**Folding six-rotor crop-spraying drone, 10 L tank**

**Who and why**
- For spray contractors who fly their own small fleets, carry them by pickup and mend them between jobs.
- Knapsack spraying is slow and exposes the worker to the chemical.

**Work**
- Carries 10 kg of liquid and empties the tank in 5 minutes or less at about 3 bar.
- Weighs 15 kg equipped without liquid, 25 kg at take-off.
- Draws no more than 3,400 W in hover at full load. Hovers 8 minutes fully loaded, with a fifth of the charge left.
- Full thrust is at least 1.8 times the take-off weight; a gust may add a third to the load on any rotor.
- Flies straight swaths: its own currents may turn the heading by 4 degrees at most.

**Must fit**
- The fleet's battery packs: 44.4 V, 16 Ah, 4.2 kg, 164 mm wide, 224 mm long and 90 mm high, with a grip at one end. They are charged off the craft.
- A height of 500 mm, ready to fly.
- Folded, a load bay of 1.1 x 1.0 x 0.6 m. One person folds it without tools.

**Field conditions**
- Pesticide, dust, sun, rain and daily washing.
- Stands over stubble and clods 60 mm high.
- Survives firm landings at twice its take-off weight.

**Upkeep**
- The operator changes propellers, motors and outer arms with hand tools.
- The tank comes off for cleaning without opening the electronics.

**Volume and maker**
- 600 a year.
- The maker is a moulding and casting works with a small machine shop. Its moulds can't unscrew a thread, and can't pull side cores at 60 degrees to each other.

The designer's answer:

At 25 kg each of six rotors carries 25 × 9.81 / 6 = 41 N. Hover power sets the propeller. A 584 mm (23 inch) disc has 0.268 m², so the ideal power is 41^1.5 / √(2 × 1.2 × 0.268) = 327 W a rotor. At an assumed overall efficiency of 63 %, six draw 3.1 kW. A 20 inch propeller needs 15 % more, 3.6 kW, and breaks the 3.4 kW limit. I put the rotors 702 mm from the centre, which also puts neighbours 702 mm apart and leaves 118 mm between tips. A 27 inch propeller would leave 16 mm.

A drive gives up to 88 N. With a third more in a gust, the pod's limit load is 118 N, and the whole arm has to bear that.

**Where the heavy things go**

The pack could sit on top of the body. On a canopy that reaches 499 mm its 90 mm would make the craft 589 mm high, far over the 500 mm asked, and its leads would run beside the compass. I lay it between tank and body instead, on a bent aluminium plate screwed to the tank. It slides in from the tail and drops between lips and side flanges, and two straps hold it. The tank rests on four clamps on the legs. Once the pack is out, four screws, two hoses and one sealed plug free it, and the electronics stay shut.

**Folding and locking the arms**

Folded upward, an arm would reach 434 + 376 + 47 = 857 mm: too tall. Folded down, its nose would hang 11 mm above the mud. So the arms swing sideways by 113 degrees and close into a ring about 0.95 × 0.86 m. A clip on each hinge holds the neighbour's tube.

The hinge lies 376 mm inboard of the rotor, so the limit load bends it by 118 × 0.376 = 44 N m. A vertical pin alone would put all of that into one knuckle. I let the outer half lie in a half-round cradle and screw a sleeve over both. The sleeve seats on two cones 24 mm apart, so cradle, fork face and knuckle share the bending. I estimate 71 MPa at the edge of the knuckle's bore, against 110 MPa for moist PA6-GF30. That is too little, and the cast hinges that must replace it need proof on the first castings. The pin is a 6 mm shoulder screw, whose plain shank bears in the knuckle and both ears.

Outboard runs a carbon tube, 30 × 27 mm. Where it leaves the hinge it sees 118 × 320 / 912 mm³ = 41 MPa. Inboard is an extruded 6063-T6 stub, 34 mm square with rounded corners. At the body's collar the moment is 118 × 0.522 = 62 N m. Even counted as a round 34 × 30.4 mm tube, that is 44 MPa. Lands inside its flats give the screws thread, and nothing crosses the cable way.

**Pods and propellers**

Direct drive has no gears to seal against dust. A rotor needs 1.0 N m at 4,500 rpm in hover and 2.1 N m at 6,500 rpm for full thrust; the bought 180 rpm/V motor gives 1.2 N m rated and 2.4 N m peak. An 8 mm shaft runs in two rubber-sealed 688 bearings, either side of a shoulder that takes lift from below and weight from above. The journal is a push fit, so the operator pulls the bell by hand once the pod is open and one clip is off. Slots under the bell cap make it a fan that draws air through the windings.

At 3,600 pods a year I die-cast both halves in A380 and machine only seats and holes. They shed the controller's heat and clamp the arm tube between them.

The blades are PA6-GF30, moulded round bronze bushes, and fold on hardened 6 mm pins. I estimate a pull of 2.0 kN a blade at 6,500 rpm. Hub plate and hub top share it, so both pins need round seats in both pieces: a slot in the top would leave the plate to carry everything. Their bores are therefore held to a position of 0.025 mm.

**Body, tank and legs in this shop**

The body is one PA6-GF30 moulding, ribbed above and below a 2.6 mm deck. The mould can't core six sockets at 60 degrees, so their channels are open below and a jig drills the collar seats and cable ways. It can't unscrew threads either, so the threaded spigots are turned aluminium collars, bonded in; caps and sleeves are threaded on the lathe after moulding. The ASA canopy rests on six posts, with a foam seal round its rim. Its six screw slots point to the centre, so it can shrink and grow unlike the body and still be centred.

The tank is rotationally moulded HDPE with a 3 mm wall, which suits a hollow shape at 600 a year. Its inserts are closed and sit in blind bosses, so no screw opens the wall. Filler neck and outlet are turned HDPE, spin-welded on.

Four 18 × 15 mm carbon legs lean out by 19 degrees to aluminium skids about 497 mm apart. At twice the real weight a leg takes 131 N. Its sideways part, 43 N on 353 mm, gives 15.2 N m / 296 mm³ = 51 MPa, even without the tank that ties the legs together.

**Current, compass and liquid**

Hover takes 13 A a motor, 81 A with the pump; the peak is 274 A. The main plug is rated 180 A, and 300 A for 10 s. A heavy-copper board in the belly feeds six XT60 plugs. The arm leads are twisted pairs, and a loop in the well pays out the 42 mm that a fold takes. The compass lies 121 mm behind the centre, away from the battery plug at the front. The main lead is a close twin, with its poles placed so that its field opposes that of the arms.

Liquid leaves through a strainer and a 12 mm hose to a flow meter and a 5 L/min diaphragm pump. Two 8 mm hoses and two tees on the front legs feed four nozzles under the side and front arms.

**Building and mending**

Stubs and hinges go on the body, then outer arms with their pods, belly cover, legs, and the tank with its pump. Nozzles, electronics and canopy follow, and the balanced propellers go on last. A propeller comes off by four screws. An outer arm comes off by its hinge pin, its nozzle hose if it has one, and its plugs, which lie under the canopy and the controller plate. The stub is bonded to its hinge and, through a bush, to the body, so a bent stub is a workshop job.

**Check against the brief**

- 10 kg of liquid: to be tested by filling; I reckon the tank at between 10 and 11 L.
- 15 kg equipped, 25 kg at take-off: missed. I estimate 16.75 and 26.75 kg. To stay at 25 kg the operator fills 8.2 L. Cast hinges of the present shape would add 6 × 68.3 cm³ × 1.34 g/cm³ = 0.55 kg, so frame, pods and tank must shed 2.3 kg. I still have to work out which of their walls can be thinner; if that isn't enough, I have to ask the buyer whether 7.7 L a flight will do.
- Emptying in 5 minutes: met. Four tips at about 0.6 L/min take 4.2 minutes.
- 3,400 W in hover: missed by 2 %, as 6 × 13 × 44.4 = 3,460 W at the real weight, and by 6 % with the pump on. At 25 kg it is 3,460 × (25 / 26.75)^1.5 + 150 = 3,280 W, which leaves under 4 % for the assumed efficiency, so the lighter craft's draw must be measured in hover.
- 8 minutes with a fifth left: met on paper, 0.8 × 16 / 81 × 60 = 9.5 minutes.
- Thrust 1.8 times the weight: met, 6 × 88 / 262 = 2.0, but for 10 s at a time, as the main plug's rating allows.
- Gust load: missed. Even tripled at a screw hole, the tube's 41 MPa and the stub's 44 stay under some 400 MPa for woven carbon and the 170 MPa at which 6063-T6 yields; the nylon hinge is the weak link. It also lets the rotor rise an estimated 7 mm at full thrust. A break drops the craft, and 110 / 71 = 1.5 is too little for nylon in the sun, so both hinge halves must be die-cast in A380 like the pods; their extra weight has to be shed as well. It takes more than another metal: castings need more draft, and stock where their seats are machined. Stiff hinges under a nylon sleeve also leave more of the bending to the knuckle, so its size has to be worked out anew.
- Heading within 4 degrees: to be tested. I estimate 2.6 at peak current, but don't know the currents inside the pack, so the compass is calibrated on a tethered run.
- Pack: met, with 0.5 mm of play at each end, 2.5 mm a side for the straps, and 6 mm between them and the belly cover.
- Height of 500 mm: met as drawn, with 499 mm at the canopy's spine and the hub tops. The 1 mm left has to cover the tolerances of legs, body and arms, which I still have to add up. Standing 11 mm higher, the craft would miss it by 10 mm. To stand this low the tank has a sump only 5 mm deep; with one of 16 mm, only 53 mm would be left under the elbow once the skids' foam is squeezed.
- Load bay: met, at about 0.95 × 0.86 × 0.50 m.
- Folding by one person without tools: sleeves, clips and blades move by hand, so no tool is needed. One person is to be tested, as the arms close as a ring and have to be brought in by turns.
- Clearance of 60 mm: met with the tank empty, at 68 mm under the outlet elbow, and still 64 mm if the skids' foam is squeezed until the tees touch the ground. That leaves 4 mm for the sag of the full HDPE tank in the sun, which must be worked out before release. The elbow is the first thing a stone will hit.
- Landing at twice the weight: to be tested. The legs' 51 MPa is far below the woven carbon's 400 when all four share it; the nylon seats and tees, and a landing on one skid, need a drop test.
- Chemical, dust, sun, rain and washing: to be tested. Bells drain below and the pump is rated IP67. The bearings are rubber-sealed, since washing gets past a shield.
- Repairs and tank removal: met. A stator is bonded to its pod top, so the two are changed as one.
- 600 a year within the maker's tooling: met for the moulds, as none unscrews a thread or pulls cores at 60 degrees. Not shown for the small machine shop: 16 turned, milled or drilled pieces an arm, without the nozzles, make 16 × 3,600 = 57,600 a year, and I have yet to add up their hours; not costed.

The motor branches have no fuses of their own, since a blown one would stop a rotor in flight. The pack's plug is the isolator. Its fuse guards only against a dead short, as it has to pass 274 A and a 12 AWG arm lead melts at about 235 A. How a lesser fault in an arm is cut off stays open, and must be settled before release.

The model that follows has neither the cast hinges nor the lighter frame, pods and tank, and I hold back its release for both.

design.py (build123d, millimetres) builds the pieces and their assembly, and ends with product, the parts list, where each made piece names the folder of its shop programs. Its other words: bodies: what moves as one, the first standing still; joins: how the copies of a body hold; joints: a tree, each at 0 in the pose drawn; stops: copies that meet at the end of a range; cables: drawn only; order: each copy with the way it comes from, and how far; show: about six seconds of the product at work; comes_out: pulls right out; limbs: a latch, tab or flap that bends as part of its piece; carries: the load of its use; yearly: how many are made in a year; spec: the ratings, loads, sizes and flows of such a product; drives: what moves each axis; tools: tool points with their payload; balances: it walks, flies, swims or balances; tolerances: datums, sizes and fits that matter, by piece. Part 1 of 4:

FILE: design.py
"""A folding six-rotor crop sprayer with a 10 L tank. The nose points to +y."""

import math
from functools import cache

from build123d import *


# ---------------------------------------------------------------- layout
ARM_Z = 434  # arm plane above the floor
ARM_COUNT, ARM_STEP = 6, 60
ROTOR_R, HINGE_R = 702, 326
SPRAY_ARMS = (0, 1, 2, 3)  # the side and front arms carry nozzles
DRAFT = 0.7  # plastics
CAST_OUT, CAST_IN = 2, 3.5  # draft of the die castings

# ---------------------------------------------------------------- body, from its centre in the arm plane
FACE_R, FACE_HALF, NOTCH = 168, 38, (133, 70)
BODY_TOP, BODY_BOTTOM = 25, -39
KEEL_R, KEEL_HALF, FACE_BOTTOM = 140, 48, -26  # the underside rises from KEEL_R to the arm faces, but not under nose and tail
BODY_WALL, DECK, RIB = 2.8, 2.6, 1.6
WELL = 66  # half the width of the hexagonal cable well
WEB_RINGS, WEB_STEP = (85, 103, 121, 145), 15  # ribs above the deck
CROSS_RIBS, DUCT_D = (56, 88, 126), 26
BOLT_R, BOLT_SEAT = 94, 21.5  # the screw that keeps a stub in its channel
M4_WASHER = (9, 4.3, 0.8)  # ISO 7089, under the heads that bear on plastic
CANOPY_SCREW_R, CANOPY_SEAT = 157, 37
WELL_POSTS = [(x * 62.4, y * 36) for x in (1, -1) for y in (1, -1)]
SATELLITE_Y = -121  # the compass lies in the tail, at the other end from the battery's plug and leads
PLATE_POSTS = WELL_POSTS + [(x * 32.4, SATELLITE_Y) for x in (1, -1)]  # two stand on crossings of the ribs and hold the plate beside the compass
WINDOW_TOP, WINDOW_FOOT, WINDOW_SILL, WINDOW_T = 26, 16, 3, 3
LAMP_BAY = (36, 20)
FLUTES, FLUTE_PITCH, FLUTE_TOP = 9, 10, -21
PLATE_T, BOARD_T = 2, 2
BOARD_D, BOARD_SCREW_R, POST_HOLE, SOCKET_R = 112, 50, 3.2, 42
MAIN_PADS, MAIN_HOLE = [(9, 4), (-9, 4)], 6  # minus, plus: the stripped ends of the main leads are bent up through the board's middle and soldered
MAIN_LEAD_D, MAIN_LEAD_SPLIT = 8.5, 29  # a twin lead, whose cores are parted only this far from each end
XT30_PINS, XT60_PINS = (5, 1.8), (7.2, 4.5)  # pitch and hole
AUX_SOCKETS = [(-11, -22), (11, -22)]  # power module, pump
BELLY_DEPTH, BELLY_WALL, BELLY_FLOOR, BELLY_SEAL_W = 16, 2.4, 2, 3.2
NOSE_POSTS, WEEP_HOLE = [(30, 120.5), (-30, 120.5)], (0, 120, 2)
MAIN_SOCKET_Y, MAIN_PORT = 103, (44, 20, 4)  # the battery's plug goes in from below, ahead of the pack
LEAD_HOLE = (-20, -8.5, 8)  # y, z and size of the hole by which the tank's leads leave the belly
PLATE_OUTLINE = [(40, SATELLITE_Y - 26), (40, -92), (74, -50), (74, 50), (40, 80)]
PLATE_SLOTS = [(0, -44, 44, 12), (-44, -38, 16, 10)]

# ---------------------------------------------------------------- canopy
SEAL_T, SEAL_FITTED, SEAL_EDGES = 3, 2, ((0, 8), (-5, 6))  # each edge's offset from the rim and its corner radius
CANOPY_FOOT = BODY_TOP + SEAL_FITTED
CANOPY_WALL, CANOPY_DROP, SKIRT_LEAN = 2, 2.5, 10  # the skirt stands over the body's wall
CANOPY_SLOT = (4.4, 3.4)  # the screws' slots point to the centre: they centre the canopy, and let it shrink and grow unlike the body; the heads cover them
POST_RELIEF = 10  # the flat under each slot clears the body's post over the slot's whole travel
DOME = (45, 38.5, 172)  # height at the centre, and at a radius
# Shoulders beside the spine, SHOULDER_ROUND inside the skin: a point and the normal of the top, and the plan at the foot
SHOULDER_FOOT, SHOULDER_LEAN, SHOULDER_ROUND = 33, 40, 6
CANOPY_SHOULDERS = [((60, -30, 46), (0.11, -0.07, 1), [(30, -134), (54, -134), (86, -60), (116, -36), (118, 62), (30, 62)]),
                    ((65, 40, 54), (0.16, 0.09, 1), [(24, 19), (131, 24), (117, 88), (52, 138), (24, 138)])]
SPINE = [(-166, 45, 43), (-135, 48, 50), (-90, 52, 56.5), (-35, 56, 61), (40, 59, 65), (95, 56, 64), (130, 47, 60), (148, 39, 54), (166, 34, 35)]  # y, half width, height
SPINE_CROWN, SPINE_FLANK = 2.5, 48

# ---------------------------------------------------------------- arm root, by radius
STUB, STUB_CORNER = 34, 11
STUB_WALL, STUB_LAND, LAND_FOOT, LAND_FLANK, LAND_ROUND = 1.8, 4.5, 9, 60, 0.8  # a land inside each flat takes the screws
CHANNEL_IN, STUB_IN, STUB_OUT = 69, 71.5, 314  # both ends are hidden
STUB_TURNED, STUB_BORED = 38.5, 14  # the profile's corners are turned for the collar, and its lands bored this deep for the duct bush
DUCT_BORE, DUCT_FLANGE, DUCT_LENGTH, STUB_SEAL_T, STUB_SEAL_INSET = 22, (30, 1.5), 17, 3, 0.2
COLLAR_IN, COLLAR_OUT, COLLAR_D, COLLAR_BORE = 156, 180, 42, STUB_TURNED + 0.1
ROOT_THREAD, ROOT_PITCH = 46, 1.5
ROOT_CAP_IN, ROOT_CAP_LENGTH, ROOT_CAP_D, ROOT_CAP_DEPTH, ROOT_CAP_BORE = 170.5, 15, 52, 12, 39.9
ROOT_THREAD_LENGTH = 10
GLAND_D, GLAND_T, GLAND_GRIP = 44, 3, 0.1
STUB_CLIP_R, ARM_CLIP_R, HOSE_CLIP_W, HOSE_CLIP_WALL = 238, 486, 6, 1.8
HOSE_CLIP_GRIP = 0.5  # stretched 3 % onto the arm
HOSE_D, HOSE_DROP = 8, 24  # the hose runs this far under the arm's axis
STUB_TWISTS, TUBE_TWISTS = 3, 4  # whole turns of an arm's leads round each other

# ---------------------------------------------------------------- folding joint, from HINGE_R along the arm
PIN_Y, FOLD = 25, 113
PIN_D, PIN_SHANK, PIN_THREAD, PIN_THREAD_LENGTH = 6, 40, 5, 9.5  # shoulder screw ISO 7379: its plain shank bears in the knuckle and in both ears
SOCKET, SOCKET_MOUTH = 41, -58
SOCKET_DEPTH, SOCKET_PLAY, SOCKET_CORNER = STUB_OUT - HINGE_R - SOCKET_MOUTH, 0.2, 10  # takes any stub within the profile's tolerance; epoxy fills the rest
SOCKET_SCREWS, SOCKET_BUTTON = (-48, -18), -33
FORK_BACK, FORK_FRONT, FORK_GAP, FORK_TOP = -9, 11, 15, 21
CRADLE_END, BARREL_END = 42, 56
LOCK_THREAD, LOCK_PITCH, LOCK_FROM, LOCK_RELIEF = 38, 3, 46.5, 34.2  # a coarse thread, cut because the mould has no unscrewing cores
CRADLE_D, CRADLE_BORE, CRADLE_TIP_BORE, CRADLE_PLAY, SCARF, SLEEVE_PLAY = 41, 34.6, 35.4, 0.2, 3, 0.5
# The sleeve seats on two cones of one slope, which lie 24 mm apart; they share the arm's bending with the knuckle and the fork's front face
WEDGE_RISE, WEDGE_RUN = 1.4, 3
SHELL_RELIEF = 0.4  # the half shell is this much smaller than the cradle, so that the sleeve first squeezes the cradle onto the barrel
MOUTH_WEDGE, TIP_WEDGE = ([(d + WEDGE_RISE, x - WEDGE_RUN), (d, x)] for d, x in ((CRADLE_D, FORK_FRONT + 7), (LOCK_THREAD + 0.2, CRADLE_END)))
WEDGES = [(CRADLE_D, FORK_FRONT + 3), *MOUTH_WEDGE, *TIP_WEDGE]
KNUCKLE_D = 16
SLEEVE_FROM, SLEEVE_LENGTH, SLEEVE_D = 14, 55, 47.5  # its mouth stands 2.4 off the knuckle: 1.1 on the cones' diameter, for tolerance and wear
SLEEVE_THREAD = (CRADLE_END - SLEEVE_FROM, BARREL_END - SLEEVE_FROM + 2.5)  # from its mouth
CLIP_PIVOT, CLIP_SWING, CLIP_T, CLIP_LUG, CLIP_TOP = (2.5, -33), 143, 9, 13, 19
CLIP_JAW, JAW_ROOT, CLIP_BARB = 52.6, 29, 2  # from the pivot: the centre of the neighbour's folded tube, and where the upper jaw springs
JAW_SLOT = (9.1, 11.1)  # frees the upper jaw, and leaves it 4.4 thick at its root
TUBE_D, TUBE_WALL, TUBE_FROM = 30, 1.5, 14
TUBE_SEAT = [(TUBE_D + 1.2, BARREL_END), (TUBE_D + 0.15, BARREL_END - 0.5), (TUBE_D + 0.15, TUBE_FROM)]  # bored parallel, with room for the glue
TUBE_PINS, TUBE_PIN_HOLE = (21, 33), 3.1  # two dowels back up the tube's bond; the sleeve covers them

# ---------------------------------------------------------------- pod, from the rotor axis on the arm's axis
POD_D, POD_WALL, POD_ROOF, POD_FLOOR, POD_FINS = 68, 2.4, 13, -19, -23
POD_TAIL, POD_TUBE_END, POD_NOSE, POD_HOOD, POD_CHIN = -84, -40, 43, 8, -13
CLAMP_D, CLAMP_GAP, CLAMP_EAR = 36, 0.4, 6
CLAMP_X, CLAMP_SPINE_W, CLAMP_SPINE = -73, 12, 19.5
KEEPER_X, KEEPER_HOLE = -56, 3.1  # a set screw in the spine enters the tube's wall and ends flush with its bore
CLAMP_SCREWS = [(CLAMP_X + x, y) for x in (-4, 4) for y in (20.5, -20.5)]
POD_SCREWS = [(19, 22), (19, -22)]
MOUNT_SCREWS = [(x, y) for x in (10, -10) for y in (11, -11)]
PHASE_HOLE, POD_DRAIN = (-22, 0, 14), (-33, 0)
LENS_W, LENS_H, LENS_T = 30, 10, 6
BEARING_D, BEARING_W, SHAFT_D = 16, 5, 8  # 688-2RS
BEARING_SEAT = BEARING_D - 0.01  # M7
JOURNAL_D = SHAFT_D - 0.01  # ground to g6: a push fit in the bearings
LOWER_BEARING, UPPER_BEARING, POST_TOP, POST_D, POST_LIP = 10.5, 27.5, 34.5, 22, 13.5
SHOULDER_FROM, END_PLAY = LOWER_BEARING + BEARING_W, 0.15
STATOR_Z, STATOR_D, STATOR_H = 17, 62, 15
BELL_D, BELL_BORE, BELL_FOOT, BELL_SEAT, BELL_TOP = 69, 65.6, 16, 37, 41
CAP_UNDER, SHAFT_END, SHAFT_HEAD, SHAFT_HEAD_D = 35, 8, 2, 11
FAN_SLOTS, FAN_SLOT_W, FAN_SLOT = 12, 8, (22, 27.5)  # milled under the bell's cap, between these radii
FAN_GROOVE_D, FAN_GROOVE = 56, (37.6, 39.8)  # the air leaves under the cap's rim
HUB_T, HUB_TOP_T, HUB_PAD, HUB_PAD_T = 6, 3.5, 10, 6
HUB_SCREW_R, HUB_DISC, HUB_TOP_SIZE = 14, 38, (68, 16)
PIVOT_R, POST_R, BUSH_D = 26, 11, 6
PIVOT_D, PIVOT_LENGTH, PIVOT_SEAT = 6, 22, (6.07, 4.6)  # a hardened dowel, pressed in the hub plate and seated in the hub top
PIVOT_ZONE = 0.025  # position of the dowels and of their seats; both seats are round, as the hub top shares the blades' pull
WASHER_T, SPRING_GAP, BLADE_LINER = 1, 0.7, (10, PIVOT_D + 0.04)  # PTFE above the root, a spring washer below it, a bronze bush in it
SPRING_WASHER = (12, 6.4, 0.3)  # 1.1 high when free: 27 N as fitted
ROOT_T, ROOT_EYE, ROOT_NECK = 10, 11.2, 11
BUSH_LENGTH, BLADE_Z = SPRING_GAP + ROOT_T + WASHER_T, BELL_TOP + HUB_T + SPRING_GAP + ROOT_T / 2
BLADE_SWING = round(90 + math.degrees(math.acos((ROOT_EYE + BUSH_D / 2) / (PIVOT_R - POST_R))), 1)  # the root's flanks stop against the hub's posts
# 23 x 8.8 inch blade: distance from the pivot, leading edge, trailing edge, their heights, thickness.
# It cones up by about 11 mm in flight, and the spin's pull then takes the thrust's bending off the root. Blades are paired by weight to 0.2 g.
BLADE = [(9, 10.9, -10.9, 0, 0, 6.4), (15, 11.5, -15, 0.4, -0.8, 6.4), (24, 11.9, -28, 2.2, -4, 5.8), (36, 12, -36, 4.2, -8.8, 5.2), (58, 12, -36, 5.4, -9.6, 4.8),
         (88, 11, -32, 5.3, -7.2, 4.3), (128, 10, -27, 4.7, -4.3, 3.6), (173, 8.5, -22, 3.9, -2.1, 2.9), (218, 7, -16, 2.9, -0.7, 2.3), (248, 6, -12, 2.3, -0.1, 1.9),
         (260, 4.5, -9.5, 1.9, 0.1, 1.6), (266, 1, -5, 1.4, 0.6, 1.2)]
BLADE_LAND = 0.9

# ---------------------------------------------------------------- nozzle, under the rotor axis
MOUNT_END, MOUNT_PORT, MOUNT_PAD = -82, -60, 10
MOUNT_PAD_W, SPOT_FACE = 13, 10  # a flat seat for the elbow's seal ring
MOUNT_D, MOUNT_FLANGE, GUSSET_T, GUSSET_H = 40, 3.5, 2.4, 20
STEM_D, STEM_END = 14, -172
STEM_BORE, STEM_THREAD, STEM_PITCH, STEM_SPIGOT = 6, 12, 1, 16
STEM_RELIEF, RING_SEAT = 2.5, 13  # an O-ring 10 x 1.5 lies in each thread relief, squeezed 17 %
VALVE_Z, NOZZLE_CAP_Z, NOZZLE_TIP = -196, -216, -241
ELBOW_KNEE, ELBOW_LEG = 17, 22

# ---------------------------------------------------------------- landing gear; z runs up the leg from the body's underside
LEG_X, LEG_Y, LEG_LEAN, LEG_D = 118, 56, 19, 18
FOAM_D, FOAM_LENGTH, SKID_LENGTH = 32, 158, 486
LEG_TOP_Z = ARM_Z + BODY_BOTTOM
LEG_REACH = (LEG_TOP_Z - FOAM_D / 2) / math.cos(math.radians(LEG_LEAN))
SKID_X = LEG_X + LEG_REACH * math.sin(math.radians(LEG_LEAN))
SEAT_FLOOR, SEAT_END, SEAT_FLANGE, SEAT_SLIT = -10, -48, 4, 22
SEAT_SCREWS = [(-24, 0), (2, 20), (2, -20)]
COLLAR_OD, PINCH_X, PINCH_HALF = 24, 16, 5.5
SEAT_PINCH, CLAMP_PINCH = (-32, -42), (24, 8)
CLAMP_TOP, CLAMP_FOOT, SHELF_T, SHELF_SCREW = 32, -14, 4, -40
SEAT_PIN, CLAMP_PIN, LEG_PIN_HOLE = -20, 16, 3.1  # cross pins set a leg in its seat, and a tank clamp's height and angle on the leg
RAIL_D = 8
TEE_ARM, TEE_NECK, TEE_SCREW, TEE_GAP, TEE_BOSS, TEE_PAD = 20, 40, 16, 0.5, 5, 12.5
HOSE_TEE_Z, HOSE_TEE_X = -100, 20
TIE_Z, LEAD_D, LEAD_LANES = -112, 2.2, [(-1.15, 1.15), (1.15, 1.15), (-1.15, -1.15), (1.15, -1.15)]  # four leads run down the right rear leg
COUPLING_D, COUPLING_SOCKET, COUPLING_PLUG = 16, 28, 24  # the plug at which the tank comes off

# ---------------------------------------------------------------- tank: corners of its lumps, TANK_ROUND inside the skin
TANK_ROUND, TANK_WALL = 8, 3
LIP_X, LIP_Z, LEDGE_Z, DECK_Z, SHOULDER_Z, PAD_Z, SUMP_Z, PANEL_Y = 158, 200, 249, 268, 281, 139, 134, -188  # the sump is shallow, to hold the outlet's elbow above the stubble
SEAT_Z = LIP_Z - 32 * math.tan(math.radians(LEG_LEAN))  # the seats for the clamps lie square to the legs
CORNER_FACE = [(92, -173, LIP_Z), (137, -134, LIP_Z), (130.5, -126.5, LEDGE_Z), (85.5, -165.5, LEDGE_Z)]
HULL = [*CORNER_FACE, (70, -181, LIP_Z), (153, -102, LIP_Z), (LIP_X, -68, LIP_Z), (LIP_X, 90, LIP_Z), (126, 175, LIP_Z), (62, 236, LIP_Z),
        (66, -172, LEDGE_Z), (143, -99, LEDGE_Z), (146, -68, LEDGE_Z), (146, 90, LEDGE_Z), (116, 170, LEDGE_Z), (58, 228, LEDGE_Z),
        (LIP_X - 32, -90, SEAT_Z), (LIP_X - 32, 90, SEAT_Z), (60, -160, SEAT_Z), (55, 205, SEAT_Z)]
BELLY = [(128, -80, 205), (128, 90, 205), (62, -168, 205), (56, 212, 205), (45, -105, PAD_Z), (45, 130, PAD_Z)]
SUMP = [(52, 20, 154), (52, 145, 154), (24, 66, SUMP_Z), (24, 114, SUMP_Z)]
BATTERY_DECK = [(72, -170, DECK_Z), (92, -124, DECK_Z), (92, 88, DECK_Z), (92, -150, 237), (72, -175, 237), (106, -124, 237), (106, 104, 237)]
REAR_PANEL = [(52, PANEL_Y, 188), (64, PANEL_Y, 195), (64, PANEL_Y, 241), (50, PANEL_Y, 257), (60, -165, 187), (76, -165, 194), (76, -165, 245), (56, -165, 263)]
SHOULDER = [(103, -32, SHOULDER_Z), (103, 32, SHOULDER_Z), (116, -26, SHOULDER_Z), (116, 26, SHOULDER_Z), (80, -52, 239), (80, 52, 239), (132, -34, 239), (132, 34, 239)]
SHOULDER_YS, RECESS, RECESS_LEAN = (-84, 54), (30, 38, 4), 6
FILL_Y, FILL_HOLE, FILL_BORE, FILL_THREAD, FILL_PITCH, NECK_H, NECK_FLANGE = 168, 76, 94, 106, 3, 26, 4
FILL_CAP_D, FILL_CAP_DEPTH, FILL_CAP_H, FILL_THREAD_LENGTH, GASKET_T, GASKET_FITTED = 114, 20, 28.6, 17.3, 4, 2.8
OUTLET_Y, OUTLET_HOLE, OUTLET_BORE, OUTLET_THREAD, OUTLET_PITCH, OUTLET_H = 90, 30, 24, 36, 2, 20
COVER_DEPTH, COVER_THREAD_LENGTH, COVER_PORT, COVER_H = 16, 14, 14, 26
FILTER_D, FILTER_BORE, FILTER_FLANGE, VENT_HOLE = 27, 19, 3, 6
OUTLET_GASKET, OUTLET_GASKET_FITTED, PORT_WASHER_T, PORT_WASHER_FITTED = (33, FILTER_BORE, 4), 3.2, 1.5, 1.2
INSERT_D, INSERT_LENGTH, INSERT_THREAD = 7, 12, 10.5  # flush, in blind bosses, so that the wall stays unbroken
BOSS_CORE_D, BOSS_CORE_DEPTH = 6.4, 15.5
BATTERY_SCREWS = [(x, y) for x in (48, -48) for y in (-160, 62)]
PUMP_Y, PUMP_SCREWS = -56, [(x, y) for x in (31, -31) for y in (-4, 46)]
PUMP_AXIS, PUMP_PORT_Y, PUMP_FOOT = -29, -32, 3
PANEL_INSERTS, SHOULDER_INSERT_X = [(x, z) for x in (38, -38) for z in (203, 253)], 110
BATTERY, BATTERY_Y, TRAY_T = (164, 224, 90), -38, 2
STRAP_YS, STRAP_W, STRAP_T, STRAP_SLOT = (-105, 25), 25, 2, (8.5, 12)
BATTERY_PAD, BATTERY_PAD_X = (14, 200, 3), 72  # higher than the screws' heads
TRAY_Z, TRAY_BEND = DECK_Z + TANK_ROUND, 2
# Where the plate's bends begin: the pack has 0.5 of play to each lip, and a strap's thickness more to each side
TRAY_REAR, TRAY_FRONT = (BATTERY_Y + side * (BATTERY[1] / 2 + 0.5 - TRAY_BEND) for side in (-1, 1))
TRAY_SIDE = BATTERY[0] / 2 + STRAP_T + 0.5 - TRAY_BEND
SIDE_FLANGE, FRONT_LIP, REAR_LIP = (-132, 54, 18), (-60, 60, 14), (59, 78, 9)  # from, to, height
TRAY_OUTLINE = [(17, -193), (26, -168), (56, -168), (56, TRAY_REAR + 3), (REAR_LIP[0], TRAY_REAR + 3), (REAR_LIP[0], TRAY_REAR), (REAR_LIP[1], TRAY_REAR), (REAR_LIP[1], SIDE_FLANGE[0] - 5),
                (TRAY_SIDE, SIDE_FLANGE[0]), (TRAY_SIDE, SIDE_FLANGE[1]), (FRONT_LIP[1], TRAY_FRONT)]

ADD, CUT, KEEP = Mode.ADD, Mode.SUBTRACT, Mode.INTERSECT
UP, DOWN, OUT, IN, LEFT, RIGHT = (0, 0, 1), (0, 0, -1), (1, 0, 0), (-1, 0, 0), (0, 1, 0), (0, -1, 0)


# ================================================================ sketches and features
def polar(r, angle):
    return r * math.cos(math.radians(angle)), r * math.sin(math.radians(angle))


def slope(depth, angle=DRAFT):
    return depth * math.tan(math.radians(angle))


def level(z):
    return Plane.XY.offset(z)


def station(x):
    return Plane.YZ.offset(x)


def across_x(half):
    """A right half and its mirror image."""
    return [*half, *[(-p[0], *p[1:]) for p in reversed(half)]]


def across_y(half):
    return [*half, *[(x, -y) for x, y in reversed(half)]]


def outline(points, plane=Plane.XY, r=0):
    with BuildSketch(plane) as sketch:
        Polygon(*points, align=None)
        if r:
            fillet(sketch.vertices(), r)
    return sketch.sketch


def panel(w, h, r, plane=Plane.XY, at=(0, 0)):
    with BuildSketch(plane) as sketch, Locations(at):
        RectangleRounded(w, h, r)
    return sketch.sketch


def fluted(d, count, flute_d, depth, plane):
    """A circle with round flutes for the fingers."""
    with BuildSketch(plane) as sketch:
        Circle(d / 2)
        with PolarLocations((d + flute_d) / 2 - depth, count, 180 / count):
            Circle(flute_d / 2, mode=CUT)
    return sketch.sketch


def spin(profile, axis=Axis.Z, mode=ADD):
    """Revolves (diameter, distance along the axis) pairs about Z, X or Y."""
    plane = Plane.XZ if axis == Axis.Z else Plane.YX if axis == Axis.X else Plane.XY
    revolve(outline([(d / 2, h) for d, h in profile], plane), axis, mode=mode)


def rod(at, along, d, length, end_d=None):
    plane = Plane(origin=at, z_dir=along)
    return Solid.make_cone(d / 2, end_d / 2, length, plane) if end_d else Solid.make_cylinder(d / 2, length, plane)


def brick(x0, x1, y0, y1, z0, z1):
    return Solid.make_box(x1 - x0, y1 - y0, z1 - z0, Plane((x0, y0, z0)))


def tapered(sketch, length, angle=DRAFT):
    """The faces of a sketch extruded with draft, either way along their normal."""
    solids = []
    for face in sketch if isinstance(sketch, list) else sketch.faces():
        plane = Plane(origin=face.center(), z_dir=face.normal_at())
        solid = Solid.extrude_taper(plane.to_local_coords(face), (0, 0, abs(length)), angle)
        if solid.center().Z * length < 0:
            solid = solid.mirror(Plane.XY)
        solids.append(plane.from_local_coords(solid))
    return solids


def reflex(face, corner):
    """Whether a face turns inward at a corner."""
    a, b = (e.tangent_at(0) if (e @ 0 - corner.center()).length < 1e-4 else -e.tangent_at(1) for e in face.edges() if e.distance_to(corner) < 1e-4)
    return (a + b).length > 0.02 and not face.is_inside(corner.center() + (a + b).normalized() * 0.05)


def blended(sketch, r):
    """A sketch with its inside corners rounded."""
    face = sketch.face()
    corners = [v for v in face.vertices() if reflex(face, v)]
    return face.fillet_2d(r, corners) if corners else face


def drafted(sketch, up, down):
    """Extrudes both ways from a parting plane."""
    add(tapered(sketch, up) + tapered(sketch, -down))


def hole(at, along, d, depth, **more):
    """A drilled hole; tap, ream and countersink give its finished sizes."""
    return dict(at=tuple(at), along=tuple(along), d=d, depth=depth, **more)


def drill(holes):
    cutters = []
    for h in holes:
        cutters.append(rod(h["at"], h["along"], h.get("ream", h["d"]), h["depth"]))
        if h["d"] > 15:  # the drill's point
            cutters.append(rod(Vector(h["at"]) + Vector(h["along"]) * h["depth"], h["along"], h["d"], 0.3 * (h["d"] - 1), 1))
        if "tap" in h:
            cutters.append(rod(h["at"], h["along"], h["tap"], h.get("tap_depth", h["depth"])))
        if "countersink" in h:
            cutters.append(rod(h["at"], h["along"], h["countersink"], (h["countersink"] - 1) / 2, 1))
    add(cutters, mode=CUT)


def aim(at, out):
    """The place of a screw, nut or insert whose z points along out."""
    return Location(Plane(origin=at, z_dir=out))


def minor(thread, pitch):
    return round(thread - 1.08 * pitch, 1)


AROUND = [Rot(0, 0, ARM_STEP * k) for k in range(ARM_COUNT)]
FACE_CORNERS = [(FACE_R, FACE_HALF), NOTCH, *[tuple((AROUND[1] * Pos(FACE_R, y)).position)[:2] for y in (-FACE_HALF, FACE_HALF)]]
END_Y = FACE_CORNERS[-1][1]  # nose and tail walls
CANOPY_SCREWS = [polar(CANOPY_SCREW_R, ARM_STEP * k) for k in range(ARM_COUNT)]
BELLY_SCREWS, BOARD_SCREWS = WELL_POSTS + NOSE_POSTS, [polar(BOARD_SCREW_R, angle) for angle in (30, 150, 210, 330)]
LEG_BOSSES = [(sx * (LEG_X + x), sy * LEG_Y + y) for sx in (1, -1) for sy in (1, -1) for x, y in SEAT_SCREWS]


def rim(grow=0, z=0, r=0):
    """The plan of the body: six arm faces, four notches, nose and tail."""
    with BuildSketch(level(z)) as sketch:
        Polygon(*across_y(across_x(FACE_CORNERS)), align=None)
        if grow:
            offset(amount=grow, kind=Kind.INTERSECTION)
        if r:
            fillet(sketch.vertices(), r)
    return sketch.sketch


def stub_section(grow, plane):
    return panel(STUB + 2 * grow, STUB + 2 * grow, STUB_CORNER + grow, plane)


# ================================================================ body
def well_plan(grow):
    with BuildSketch() as sketch:
        RegularPolygon(WELL + grow, ARM_COUNT, major_radius=False, rotation=30)
        fillet(sketch.vertices(), 3 + grow)
    return sketch.sketch


def top_pockets():
    """The cells between the spider's web of ribs."""
    with BuildSketch(level(BODY_TOP)) as cells:
        add(rim(-BODY_WALL, r=3))
        with BuildSketch(mode=CUT):
            for r in reversed(WEB_RINGS):
                RegularPolygon(r + RIB / 2, ARM_COUNT, major_radius=False, rotation=30)
                RegularPolygon(r - RIB / 2, ARM_COUNT, major_radius=False, rotation=30, mode=CUT)
            for angle in range(0, 180, WEB_STEP):
                Rectangle(3 * FACE_R, RIB, rotation=angle)
        add(well_plan(BODY_WALL), mode=CUT)
        with Locations((0, BODY_WALL - END_Y)):
            Rectangle(LAMP_BAY[0] + 2 * RIB, LAMP_BAY[1] + RIB, align=(Align.CENTER, Align.MIN), mode=CUT)
            Rectangle(*LAMP_BAY, align=(Align.CENTER, Align.MIN))
    return [blended(cell, 2) for cell in cells.sketch.faces() if cell.area / cell.outer_wire().length > 0.9]


def bottom_pockets():
    """The cells of the grid that carries the leg seats."""
    with BuildSketch(level(BODY_BOTTOM)) as cells:
        add(rim(-BODY_WALL, r=3))
        Rectangle(RIB, 3 * FACE_R, mode=CUT)
        for (x, _), reach in zip(SEAT_SCREWS, (CROSS_RIBS[1], LEG_Y + SEAT_SCREWS[1][1])):
            with Locations(*across_x([(LEG_X + x, 0)])):
                Rectangle(RIB, 2 * reach, mode=CUT)
        with Locations((0, 0), *across_y([(0, y) for y in CROSS_RIBS])):
            Rectangle(3 * FACE_R, RIB, mode=CUT)
        with Locations((0, CROSS_RIBS[2])):
            Rectangle(2 * WELL, BODY_WALL, mode=CUT)
        add(well_plan(BODY_WALL), mode=CUT)
    return [blended(cell, 0.6) for cell in cells.sketch.faces() if cell.area / cell.outer_wire().length > 1.1]


def arch(x, half, top, corner, inside):
    """A section through an arm's channel, which is open below; each side has draft for the mould half that forms it."""
    foot = BODY_BOTTOM - inside
    side = [(half + slope(-foot), foot)] if inside else [(half - slope(-foot), foot), (half, 0)]
    with BuildSketch(station(x)) as sketch:
        Polygon(*across_x([*side, (half - slope(top), top)]), align=None)
        fillet(sketch.vertices().group_by(Axis.Y)[-1], corner)
    return sketch.sketch


def channel(inside):
    """Takes a stub, and widens for its collar"""
    wall, flare = 0 if inside else BODY_WALL, COLLAR_D / 2 + 0.25
    starts, end = ((CHANNEL_IN, COLLAR_IN - 2), FACE_R - 3.6) if inside else ((WELL + 1.5, COLLAR_IN - 4.5), FACE_R - 1)
    lengths = []
    for start, (half, top, corner) in zip(starts, ((STUB / 2 + 0.2, STUB / 2, STUB_CORNER - 0.2), (flare, flare, flare - 0.6))):
        plan = across_y([(start, 30), (end, 30)])
        with BuildPart() as length:
            if inside:
                add(tapered(outline(plan, level(BODY_BOTTOM - 1)), BODY_TOP - BODY_BOTTOM))
            else:
                drafted(outline(plan), BODY_TOP, 1 - BODY_BOTTOM)
            extrude(arch(WELL, half + wall, top + wall, corner + wall, inside), FACE_R - WELL, mode=KEEP)
        lengths.append(length.part)
    return lengths


def insert_seat(at, along, thread, length, cored):
    """A heat-set insert's seat, and the cored hole behind it."""
    return [rod(at, along, thread + 1, length), rod(at, along, thread + 0.6, cored, thread + 0.6 - 2 * slope(cored))]


def window_section(plane, play=0):
    return outline(across_x([(WINDOW_FOOT / 2 - play, WINDOW_SILL + play), (WINDOW_TOP / 2 - play, BODY_TOP)]), plane)


# The collar's seat and the cable way are drilled, as the mould has no side cores at 60 degrees
BODY_HOLES = [h for k in range(ARM_COUNT) for angle, inward in [(ARM_STEP * k, (*polar(-1, ARM_STEP * k), 0))] for h in (
    hole((*polar(FACE_R, angle), 0), inward, COLLAR_D + 0.2, 7), hole((*polar(CHANNEL_IN + 1, angle), 0), inward, DUCT_D, 7),
    hole((*polar(BOLT_R, angle), BOLT_SEAT), DOWN, 4.5, 8))]


@cache
def body_moulding():
    rise = (FACE_BOTTOM - BODY_BOTTOM) / (FACE_R - KEEL_R)
    wedge = outline([(KEEL_R - 5, BODY_BOTTOM - 5 * rise), (FACE_R + 5, BODY_BOTTOM - 5 * rise), (FACE_R + 5, FACE_BOTTOM + 5 * rise)], Plane.XZ.offset(-110))
    keel = Solid.extrude(outline(across_x([(KEEL_HALF - 12, BODY_BOTTOM - 6), (KEEL_HALF + 40, BODY_BOTTOM + 20)]), Plane.XZ.offset(-FACE_R - 20)).face(), (0, -2 * FACE_R - 40, 0))
    wedges = [turn * Solid.extrude(wedge.face(), (0, -220, 0)) - keel for turn in AROUND]
    flutes = [rod((FLUTE_PITCH * (k - (FLUTES - 1) / 2), y * (END_Y + 1.4), BODY_BOTTOM), UP, 6.4, FLUTE_TOP - BODY_BOTTOM, 5.2) for k in range(FLUTES) for y in (1, -1)]
    posts = [rod((*at, 0), way, 10, abs(z), 9) for places, way, z in ((PLATE_POSTS, UP, BODY_TOP), (WELL_POSTS, DOWN, BODY_BOTTOM)) for at in places]
    posts += [rod((*at, 0), DOWN, 10.6, -BODY_BOTTOM, 9.6) for at in LEG_BOSSES + NOSE_POSTS]
    seats = [s for at in CANOPY_SCREWS for s in insert_seat((*at, CANOPY_SEAT), DOWN, 3, 6, 12)]
    seats += [s for at in PLATE_POSTS for s in insert_seat((*at, BODY_TOP), DOWN, 3, 6, 24)]
    seats += [s for at in BELLY_SCREWS for s in insert_seat((*at, BODY_BOTTOM), UP, 3, 6, 38)]
    seats += [s for at in LEG_BOSSES for s in insert_seat((*at, BODY_BOTTOM), UP, 4, 8, 36)]
    walls = [*channel(False), rod((BOLT_R, 0, 15), UP, 11, BOLT_SEAT - 15, 10.6), rod((CANOPY_SCREW_R, 0, 15), UP, 9.2, CANOPY_SEAT - 15, 8.4)]
    rooms = [*channel(True), rod((BOLT_R, 0, BOLT_SEAT), UP, 10, 8, 10.4)]
    with BuildPart() as body:
        drafted(rim(r=5), BODY_TOP, -BODY_BOTTOM)
        add(flutes, mode=CUT)
        extrude(window_section(Plane.XZ.offset(END_Y + 1)), -5, mode=CUT)
        for z in (BODY_TOP, BODY_BOTTOM):
            add(tapered(Pos(0, 0, z) * well_plan(slope(abs(z))), -z), mode=CUT)
        add(tapered(top_pockets(), DECK / 2 - BODY_TOP) + tapered(bottom_pockets(), -DECK / 2 - BODY_BOTTOM), mode=CUT)
        add([turn * wall for turn in AROUND for wall in walls] + posts)
        add([turn * room for turn in AROUND for room in rooms] + seats + wedges, mode=CUT)
    return body.part


def make_body():
    with BuildPart() as body:
        add(body_moulding())
        drill(BODY_HOLES)
    return body.part


def dome(top, edge, r):
    """A shallow spherical crown, top high at the centre and edge high at radius r."""
    radius = (r * r + (top - edge) ** 2) / (2 * (top - edge))
    reach = FACE_R + 25
    with BuildPart() as crown:
        with BuildSketch(Plane.YZ):
            with BuildLine():
                side = Polyline((0, top), (0, 0), (reach, 0), (reach, top - radius + math.sqrt(radius ** 2 - reach ** 2)))
                RadiusArc(side @ 0, side @ 1, radius)
            make_face()
        revolve(axis=Axis.Z)
    return crown.part


def shoulder(at, normal, plan, grow):
    with BuildPart() as plateau:
        add(tapered(blended(outline(plan, level(SHOULDER_FOOT)), 10), 26, SHOULDER_LEAN))
        split(bisect_by=Plane(origin=at, z_dir=normal), keep=Keep.BOTTOM)
        offset(amount=grow, kind=Kind.ARC)
    return plateau.part


def spine_section(y, half, height):
    with BuildSketch(Plane.XZ.offset(-y)) as sketch:
        with BuildLine():
            edge = height - SPINE_CROWN
            foot = half + (edge - 20) / math.tan(math.radians(SPINE_FLANK))
            Polyline((-half, edge), (-foot, 20), (foot, 20), (half, edge))
            ThreePointArc((half, edge), (0, height), (-half, edge))
        make_face()
        fillet(sketch.vertices().group_by(Axis.Y)[-1], 7)
    return sketch.sketch


def canopy_form(inside):
    """The canopy's skin, or the room under it: a dome on a leaning skirt, with spine and stepped shoulders."""
    wall, drop = (CANOPY_WALL, CANOPY_DROP) if inside else (0, 0)
    shoulders = [shoulder(*sizes, SHOULDER_ROUND - wall) for sizes in CANOPY_SHOULDERS]
    with BuildPart() as spine:
        loft([Pos(0, 0, -drop) * spine_section(*row) for row in SPINE])
        add(tapered(rim(-wall - 3.5, CANOPY_FOOT + 5, 12), 36, SKIRT_LEAN), mode=KEEP)
    with BuildPart() as form:
        add(tapered(rim(slope(inside, SKIRT_LEAN) - wall, CANOPY_FOOT - inside, 11 - wall), 25, SKIRT_LEAN))
        add(Pos(0, 0, -drop) * dome(*DOME), mode=KEEP)
        chamfer(form.faces().filter_by(GeomType.SPHERE).sort_by(SortBy.AREA)[-1].outer_wire().edges(), 1.6 - wall / 2)
        add([spine.part, *shoulders, *[s.mirror(Plane.YZ) for s in shoulders]])
    return form.part


CANOPY_PAD = CANOPY_SEAT + 3


def make_canopy():
    with BuildPart() as canopy:
        add(canopy_form(False))
        add(canopy_form(True), mode=CUT)
        add([rod((*at, CANOPY_SEAT), UP, 9, CANOPY_PAD - CANOPY_SEAT) for at in CANOPY_SCREWS])
        add([s for at in CANOPY_SCREWS for s in (rod((*at, CANOPY_PAD), UP, 7, 8, 8), rod((*at, CANOPY_SEAT), DOWN, POST_RELIEF, 3, POST_RELIEF + 0.4))], mode=CUT)
        with BuildSketch(level(CANOPY_SEAT)), PolarLocations(CANOPY_SCREW_R, ARM_COUNT):
            SlotOverall(*CANOPY_SLOT)
        extrude(amount=CANOPY_PAD - CANOPY_SEAT, mode=CUT)
    return canopy.part


def make_canopy_seal():
    """Foam frame between the body's rim and the canopy's skirt"""
    with BuildPart() as seal:
        for (grow, r), mode in zip(SEAL_EDGES, (ADD, CUT)):
            extrude(rim(grow, r=r), SEAL_T, mode=mode)
    return seal.part


def make_lamp_window():
    with BuildPart() as window:
        extrude(window_section(Plane.XY, 0.05), WINDOW_T)
    return window.part


def make_controller_plate():
    """Carries the flight electronics over the cable well, and the satellite receiver on its tail"""
    with BuildPart() as plate:
        with BuildSketch():
            add(outline(across_x(PLATE_OUTLINE), r=8))
            with Locations(*PLATE_POSTS):
                Circle(1.7, mode=CUT)
            for x, y, length, width in PLATE_SLOTS:
                with Locations((x, y)):
                    SlotOverall(length, width, mode=CUT)
        extrude(amount=PLATE_T)
    return plate.part


def make_power_board():
    """Heavy-copper distribution board in the foot of the well"""
    with BuildPart() as board:
        add(rod((0, 0, 0), UP, BOARD_D, BOARD_T))
        add([rod((*at, 0), UP, POST_HOLE, BOARD_T) for at in BOARD_SCREWS] + [rod((*at, 0), UP, MAIN_HOLE, BOARD_T) for at in MAIN_PADS], mode=CUT)
        add([turn * rod((SOCKET_R, y * XT60_PINS[0] / 2, 0), UP, XT60_PINS[1], BOARD_T) for turn in AROUND for y in (1, -1)], mode=CUT)
        add([rod((x + side * XT30_PINS[0] / 2, y, 0), UP, XT30_PINS[1], BOARD_T) for x, y in AUX_SOCKETS for side in (1, -1)], mode=CUT)
    return board.part


WELL_LAND, CHANNEL_LAND = WELL + 1.7, STUB / 2 + 1.6  # the middles of the walls' lower edges
BELLY_CORNER, NOSE_CORNER, BELLY_SEAT = 3.8, 2.2, -4.5  # the screws' heads lie in wells


def belly_corners(grow):
    """The unbroken land under the body, with each corner's radius: round the well, out along the two front channels and across the front rib."""
    def on_channel(r):
        return tuple((AROUND[1] * Pos(r, CHANNEL_LAND - grow)).position)[:2]
    corner = (WELL_LAND + grow) / math.cos(math.radians(ARM_STEP / 2))
    reach = (CROSS_RIBS[2] + grow - (CHANNEL_LAND - grow) * math.cos(math.radians(ARM_STEP))) / math.sin(math.radians(ARM_STEP))
    half = [*[(*polar(corner, angle), BELLY_CORNER + grow) for angle in (-30, 30)], (*on_channel(WELL_LAND + grow), BELLY_CORNER - grow), (*on_channel(reach), NOSE_CORNER + grow)]
    return [(0, -corner, BELLY_CORNER + grow), *across_x(half)]


def belly_plan(grow, z=0):
    with BuildSketch(level(z)) as sketch:
        Polygon(*[at[:2] for at in belly_corners(grow)], align=None)
        for x, y, r in belly_corners(grow):
            fillet(sketch.vertices().sort_by_distance((x, y))[0], r)
    return sketch.sketch


def make_belly_seal():
    """Foam frame between the body's underside and the belly cover"""
    with BuildPart() as seal:
        for grow, mode in ((BELLY_SEAL_W / 2, ADD), (-BELLY_SEAL_W / 2, CUT)):
            extrude(belly_plan(grow), SEAL_T, mode=mode)
    return seal.part


BELLY_HOLES = [hole((WELL_LAND + BELLY_WALL / 2, *LEAD_HOLE[:2]), IN, LEAD_HOLE[2], BELLY_WALL + 4)]


def belly_openings():
    """For the main socket, and the weep hole."""
    return [*tapered(panel(MAIN_PORT[0] + 0.3, MAIN_PORT[1] + 0.3, MAIN_PORT[2], level(-BELLY_DEPTH), (0, MAIN_SOCKET_Y)), BELLY_FLOOR, 0), rod((*WEEP_HOLE[:2], -BELLY_DEPTH), UP, WEEP_HOLE[2], BELLY_FLOOR)]


def belly_cover_moulding():
    """A tray that shuts the well and carries the board and the main socket; z = 0 is the body's underside, on which its screw bosses stop"""
    wall_height = BELLY_DEPTH - SEAL_FITTED
    with BuildPart() as cover:
        add(tapered(belly_plan(BELLY_WALL / 2, -SEAL_FITTED), -wall_height))
        fillet(cover.edges().group_by(Axis.Z)[0], 2)
        add(tapered(belly_plan(-BELLY_WALL / 2, -SEAL_FITTED), BELLY_FLOOR - wall_height), mode=CUT)
        add([s for at in BELLY_SCREWS for s in (rod((*at, -SEAL_FITTED), DOWN, 10.2, wall_height - 1, 10.8), rod((*at, 0), DOWN, 6.6, SEAL_FITTED, 6.8))])
        add([rod((*at, 0), DOWN, 7, BELLY_DEPTH - 1, 7.6) for at in BOARD_SCREWS])
        add([s for at in BELLY_SCREWS for s in (rod((*at, BELLY_SEAT), DOWN, 6.2, BELLY_DEPTH, 6.8), rod((*at, 0), DOWN, 3.4, 6))], mode=CUT)
        add([rod((*at, 0), DOWN, 2.5, 12, 2.3) for at in BOARD_SCREWS] + belly_openings(), mode=CUT)
    return cover.part


def make_belly_cover():
    with BuildPart() as cover:
        add(belly_cover_moulding())
        drill(BELLY_HOLES)
    return cover.part


# ================================================================ arm root
SOCKET_FACES = (UP, LEFT, RIGHT)

STUB_HOLES = [hole((BOLT_R, 0, STUB / 2), DOWN, 3.3, STUB_LAND + 3, tap=4, tap_depth=STUB_LAND + 1.5)] + [
    hole(Vector(HINGE_R + x, 0, 0) + Vector(out) * STUB / 2, -Vector(out), 2.5, STUB_LAND + 3, tap=3, tap_depth=STUB_LAND + 1.5) for x in SOCKET_SCREWS for out in SOCKET_FACES]


def stub_profile(plane):
    with BuildSketch(plane) as profile:
        add(stub_section(0, Plane.XY))
        add(stub_section(-STUB_WALL, Plane.XY), mode=CUT)
        with PolarLocations((STUB - STUB_LAND - STUB_WALL) / 2, 4):
            Trapezoid(LAND_FOOT, STUB_LAND - STUB_WALL, LAND_FLANK, rotation=90)
        fillet(profile.vertices().filter_by(lambda v: min(abs(v.X), abs(v.Y)) < LAND_FOOT / 2 + 0.01), LAND_ROUND)
    return profile.sketch


STUB_OUTSIDE = [(STUB_TURNED - 1, STUB_IN), (STUB_TURNED, STUB_IN + 0.5), (STUB_TURNED, COLLAR_OUT), (STUB_TURNED + 1, COLLAR_OUT + 0.5)]
STUB_INSIDE = [(DUCT_D + 1, STUB_IN), (DUCT_D, STUB_IN + 0.5), (DUCT_D, STUB_IN + STUB_BORED), (DUCT_D - 2, STUB_IN + STUB_BORED + 1)]


def make_stub():
    with BuildPart() as stub:
        extrude(stub_profile(station(STUB_IN)), STUB_OUT - STUB_IN)
        spin([(STUB_TURNED + 1, STUB_IN), *STUB_OUTSIDE], Axis.X, CUT)
        spin([(0, STUB_IN), *STUB_INSIDE, (0, STUB_INSIDE[-1][1])], Axis.X, CUT)
        drill(STUB_HOLES)
    return stub.part


DUCT_OUTSIDE = [(DUCT_D - 1, DUCT_LENGTH), (DUCT_D - 0.05, DUCT_LENGTH - 0.5), (DUCT_D - 0.05, 0), (DUCT_FLANGE[0], 0), (DUCT_FLANGE[0], -DUCT_FLANGE[1])]
DUCT_MOUTHS = [(DUCT_BORE + 4, -DUCT_FLANGE[1]), (DUCT_BORE + 1.2, 0), (DUCT_BORE, 2), (DUCT_BORE, DUCT_LENGTH - 2), (DUCT_BORE + 1.4, DUCT_LENGTH)]


def make_duct_bush():
    """Carries a stub's inner end in the well's wall, and leads the cables into it over no edge"""
    with BuildPart() as bush:
        spin([*DUCT_OUTSIDE, *DUCT_MOUTHS])
    return bush.part


def make_stub_seal():
    """Foam ring between a stub's end and the well's wall"""
    with BuildPart() as seal:
        extrude(stub_section(-STUB_SEAL_INSET, Plane.XY), STUB_SEAL_T)
        add(rod((0, 0, 0), UP, DUCT_D, STUB_SEAL_T), mode=CUT)
    return seal.part


COLLAR_LENGTH, COLLAR_SHOULDER = COLLAR_OUT - COLLAR_IN, FACE_R - COLLAR_IN
COLLAR_OUTSIDE = [(COLLAR_D - 0.8, 0), (COLLAR_D, 0.4), (COLLAR_D, COLLAR_SHOULDER), (ROOT_THREAD, COLLAR_SHOULDER), (ROOT_THREAD, COLLAR_LENGTH - 1), (ROOT_THREAD - 2, COLLAR_LENGTH)]


def make_socket_collar():
    """The body's threaded spigot, as a bonded insert because the mould has no unscrewing cores"""
    with BuildPart() as collar:
        spin([*COLLAR_OUTSIDE, (COLLAR_BORE + 1, COLLAR_LENGTH), (COLLAR_BORE, COLLAR_LENGTH - 0.5), (COLLAR_BORE, 0)])
    return collar.part


def make_gland():
    """Rubber ring that the root cap squeezes round the stub"""
    with BuildPart() as gland:
        add(rod((0, 0, 0), UP, GLAND_D, GLAND_T))
        extrude(stub_section(-GLAND_GRIP, Plane.XY), GLAND_T, mode=CUT)
    return gland.part


def root_cap_moulding():
    bore = minor(ROOT_THREAD, ROOT_PITCH)
    with BuildPart() as cap:
        loft([fluted(ROOT_CAP_D, 36, 3, 0.6, level(0)), fluted(ROOT_CAP_D - 0.7, 36, 3.3, 0.65, level(ROOT_CAP_LENGTH - 2))], ruled=True)
        spin([(0, ROOT_CAP_LENGTH - 2), (ROOT_CAP_D - 2.4, ROOT_CAP_LENGTH - 2), (ROOT_CAP_D - 5, ROOT_CAP_LENGTH), (0, ROOT_CAP_LENGTH)])
        spin([(0, 0), (bore + 0.2, 0), (bore - 0.1, ROOT_CAP_DEPTH), (ROOT_CAP_BORE + 0.2, ROOT_CAP_DEPTH), (ROOT_CAP_BORE, ROOT_CAP_LENGTH), (0, ROOT_CAP_LENGTH)], mode=CUT)
    return cap.part


def threaded(moulding, thread, length):
    """A moulding with an inside thread from its mouth at z = 0."""
    with BuildPart() as piece:
        add(moulding)
        add(rod((0, 0, 0), UP, thread, length), mode=CUT)
    return piece.part


def make_root_cap():
    return threaded(root_cap_moulding(), ROOT_THREAD, ROOT_THREAD_LENGTH)


def hose_clip(corner, size):
    """An elastic band round the arm, with an eye for the hose beneath it."""
    with BuildPart() as clip:
        with BuildSketch():
            with Locations((0, -HOSE_DROP)):
                Circle(HOSE_D / 2 + HOSE_CLIP_WALL)
                with Locations((0, 7)):
                    Rectangle(5, 8)
                Circle(HOSE_D / 2 + 0.1, mode=CUT)
            for grow, mode in ((HOSE_CLIP_WALL, ADD), (-HOSE_CLIP_GRIP, CUT)):
                if corner:
                    RectangleRounded(size + 2 * grow, size + 2 * grow, corner + grow, mode=mode)
                else:
                    Circle(size / 2 + grow, mode=mode)
        extrude(amount=HOSE_CLIP_W / 2, both=True)
    return clip.part


def make_stub_hose_clip():
    return hose_clip(STUB_CORNER, STUB)


def make_arm_hose_clip():
    return hose_clip(0, TUBE_D)


# ================================================================ folding joint
def scarf(play):
    """The side of the joint on which the outer half lies."""
    return outline([(FORK_FRONT, play), (CRADLE_END + 1, play - SCARF), (CRADLE_END + 1, 60), (FORK_FRONT, 60)])


def stub_room():
    """The socket as moulded; it is then milled parallel, so that the stub bears along all of it."""
    return tapered(stub_section(0, station(SOCKET_MOUTH)), SOCKET_DEPTH, 0.6)[0]


@cache
def fork_room():
    """What the outer side core forms in the inner hinge: bore, fork and scarf"""
    with BuildPart() as room:
        spin([(0, STUB_OUT - HINGE_R), (27, STUB_OUT - HINGE_R), (28, FORK_BACK), (CRADLE_BORE - 0.5, FORK_BACK), (CRADLE_BORE, FORK_FRONT), (CRADLE_TIP_BORE, CRADLE_END), (CRADLE_TIP_BORE, CRADLE_END + 1), (0, CRADLE_END + 1)], Axis.X)
        jaw = FORK_GAP + slope(FORK_FRONT - FORK_BACK)
        extrude(outline(across_y([(FORK_BACK, FORK_GAP), (FORK_FRONT, jaw)]), Plane.XZ), -60)
        extrude(scarf(0), 40, both=True)
    return room.part


def clip_lug():
    """Plan of the lug for the stowage clip, with a stop for each end of its swing."""
    with BuildSketch() as sketch, Locations(CLIP_PIVOT):
        Circle(5.5)
        Polygon((-9, CLIP_T / 2), (0, CLIP_T / 2), (0, 0.15), (8.4, 0.15), (7.5, 20), (-11, 20), align=None)
    return blended(sketch.sketch, 0.3)


PIN_HOLE = PIN_D + 0.1
INNER_HINGE_HOLES = [hole((0, PIN_Y, FORK_TOP), DOWN, PIN_HOLE, 2 * FORK_TOP + 3), hole((*CLIP_PIVOT, CLIP_LUG), DOWN, 3.2, 2 * CLIP_LUG + 2)] + [
    hole(Vector(x, 0, 0) + Vector(out) * SOCKET / 2, -Vector(out), 3.4, 6) for x in SOCKET_SCREWS for out in SOCKET_FACES]
LUG_POCKET = [(-5, -26.2), (7.4, -28.4), (6, -14.6), (-5, -14.6)]
FAN = [[(-8, 10), (-2.5, 10), (-2.5, 18), (-8, 20)], [(-0.8, 10), (3, 10), (2.2, 18), (-0.8, 18)], [(4.8, 10), (8.6, 10), (8.6, 20), (4, 18.5)]]  # pockets in the fork's ears


@cache
def inner_hinge_moulding():
    floor = STUB_OUT - HINGE_R
    with BuildPart() as hinge:
        extrude(stub_section((SOCKET - STUB) / 2, station(SOCKET_MOUTH)), FORK_BACK - 1 - SOCKET_MOUTH)
        spin([(0, floor - 2), (SOCKET - 1, floor - 2), (SOCKET + 5, floor + 2), (SOCKET + 5, FORK_BACK + 1), (SOCKET, FORK_BACK + 3), (SOCKET, FORK_FRONT - 5), (SOCKET + 5, FORK_FRONT - 3), (SOCKET + 5, FORK_FRONT - 0.8),
              (CRADLE_D, FORK_FRONT), *WEDGES, (0, CRADLE_END)], Axis.X)
        drafted(outline([(floor - 1, -4), (FORK_FRONT - 0.2, -4), (FORK_FRONT - 0.2, PIN_Y + 8), (floor + 0.5, PIN_Y + 8)], r=3), FORK_TOP, FORK_TOP)
        drafted(clip_lug(), CLIP_LUG, CLIP_LUG)
        add(rod((SOCKET_BUTTON, 0, SOCKET / 2 - 2), UP, 13, 4, 12))
        for z in (1, -1):
            add(tapered([outline(cell, level(z * FORK_TOP)).face() for cell in FAN], -z * 2.5, 2), mode=CUT)
            add(tapered(outline(LUG_POCKET, level(z * CLIP_LUG), 1), -z * (CLIP_LUG - 1.5), 1)[0] - rod((FORK_BACK, 0, 0), OUT, SOCKET + 0.2, 20), mode=CUT)
            add(rod((*CLIP_PIVOT, z * CLIP_LUG), (0, 0, -z), 2.9, CLIP_LUG, 2.55), mode=CUT)
        add([stub_room(), fork_room()], mode=CUT)
    return hinge.part


def socket_section(plane):
    return panel(STUB + 2 * SOCKET_PLAY, STUB + 2 * SOCKET_PLAY, SOCKET_CORNER, plane)


def make_inner_hinge():
    with BuildPart() as hinge:
        add(inner_hinge_moulding())
        extrude(socket_section(station(SOCKET_MOUTH)), SOCKET_DEPTH, mode=CUT)
        drill(INNER_HINGE_HOLES)
    return hinge.part


def tongue():
    """Plan of the knuckle; its heel meets the back of the fork when the arm is folded."""
    heel = (Rot(0, 0, -FOLD) * Pos(FORK_BACK, 6)).position
    with BuildSketch() as sketch:
        with BuildLine():
            back, side = Vector(*polar(KNUCKLE_D / 2, 228)) + (0, PIN_Y), Vector(*polar(KNUCKLE_D / 2, 85)) + (0, PIN_Y)
            Polyline(back, (FORK_FRONT + 0.6, 7), (FORK_FRONT + 0.6, PIN_Y), (heel.X, PIN_Y + heel.Y), side)
            ThreePointArc(side, (-KNUCKLE_D / 2, PIN_Y), back)
        make_face()
    return sketch.sketch


BARREL_FROM = FORK_FRONT + 0.05
TONGUE_POCKETS, TONGUE_POCKET_W = [((4.2, 19), (7.4, 16.4)), ((7.4, 24.5), (6.6, 27.5))], 3  # slots between two centres: they leave thick struts from the pin's eye to the barrel
OUTER_HINGE_HOLES = [hole((0, PIN_Y, FORK_GAP), DOWN, PIN_D - 0.1, 2 * FORK_GAP + 3, ream=PIN_HOLE)] + [hole((x, CRADLE_D / 2, 0), RIGHT, TUBE_PIN_HOLE, 8.5) for x in TUBE_PINS]


def tongue_pocket(start, end, z):
    with BuildSketch(level(z)) as sketch:
        SlotCenterPoint((Vector(start) + end) / 2, end, TONGUE_POCKET_W)
    return sketch.sketch


def barrel_rooms():
    """The cable way, and the arm tube's seat as moulded."""
    return [rod((-5, 0, 0), OUT, 28.6, TUBE_FROM + 5, 28), rod((TUBE_FROM, 0, 0), OUT, TUBE_D - 0.85, BARREL_END - TUBE_FROM, TUBE_D - 0.05)]


@cache
def outer_hinge_moulding():
    """Threaded barrel for the arm tube, with the half shell that completes the cradle's round"""
    half = FORK_GAP - 0.15
    with BuildPart() as hinge:
        spin([(0, BARREL_FROM), *[(d - SHELL_RELIEF, x) for d, x in [(CRADLE_D, BARREL_FROM), *WEDGES]], (0, CRADLE_END)], Axis.X)
        extrude(scarf(0.1), 30, both=True, mode=KEEP)
        spin([(0, BARREL_FROM), (CRADLE_BORE - CRADLE_PLAY, BARREL_FROM), (CRADLE_TIP_BORE - CRADLE_PLAY, CRADLE_END), (LOCK_RELIEF, CRADLE_END + 0.5), (LOCK_RELIEF, LOCK_FROM - 0.6), (LOCK_THREAD, LOCK_FROM),
              (LOCK_THREAD, BARREL_END - 1.5), (LOCK_THREAD - 3.5, BARREL_END), (0, BARREL_END)], Axis.X)
        drafted(tongue(), half, half)
        for z in (1, -1):
            for ends in TONGUE_POCKETS:
                add(tapered(tongue_pocket(*ends, z * half), -z * (half - 1.5))[0] - rod((0, 0, 0), OUT, CRADLE_BORE - 1.6, FORK_FRONT), mode=CUT)
            add(rod((0, PIN_Y, z * half), (0, 0, -z), PIN_D - 0.4, half, PIN_D - 0.8), mode=CUT)
        add(barrel_rooms(), mode=CUT)
    return hinge.part


def make_outer_hinge():
    with BuildPart() as hinge:
        add(outer_hinge_moulding())
        spin([(0, BARREL_END), *TUBE_SEAT, (0, TUBE_FROM)], Axis.X, CUT)
        drill(OUTER_HINGE_HOLES)
    return hinge.part


def seat_cone(wedge, *diameters):
    """Points of the sleeve's bore that lie on one of the two cones."""
    (wide, start), (narrow, end) = wedge
    return [(d + 0.04, start - SLEEVE_FROM + (end - start) * (wide - d) / (wide - narrow)) for d in diameters]


def lock_sleeve_moulding():
    """Its cones wedge the cradle onto the barrel, and then close on the half shell."""
    bore = minor(LOCK_THREAD, LOCK_PITCH)
    cones = seat_cone(MOUTH_WEDGE, MOUTH_WEDGE[0][0], CRADLE_D + SLEEVE_PLAY) + seat_cone(TIP_WEDGE, TIP_WEDGE[0][0] + SLEEVE_PLAY, bore + 0.3)
    with BuildPart() as sleeve:
        spin([(0, 0), (SLEEVE_D, 0), (SLEEVE_D - 0.1, 3), (SLEEVE_D - 1.5, 3), (SLEEVE_D - 2.7, 34), (43.4, 42), (42.4, 44.5), (41.2, 44.5), (39.8, 49), (35, SLEEVE_LENGTH), (0, SLEEVE_LENGTH)])
        loft([fluted(SLEEVE_D - 0.2, 24, 5, 0.6, level(3)), fluted(SLEEVE_D - 1.3, 24, 5.6, 0.65, level(32))], ruled=True)
        spin([(0, 0), (cones[0][0] + 0.8, 0), *cones, (bore - 0.1, 48), (TUBE_D + 1, 51), (TUBE_D + 0.6, SLEEVE_LENGTH), (0, SLEEVE_LENGTH)], mode=CUT)
    return sleeve.part
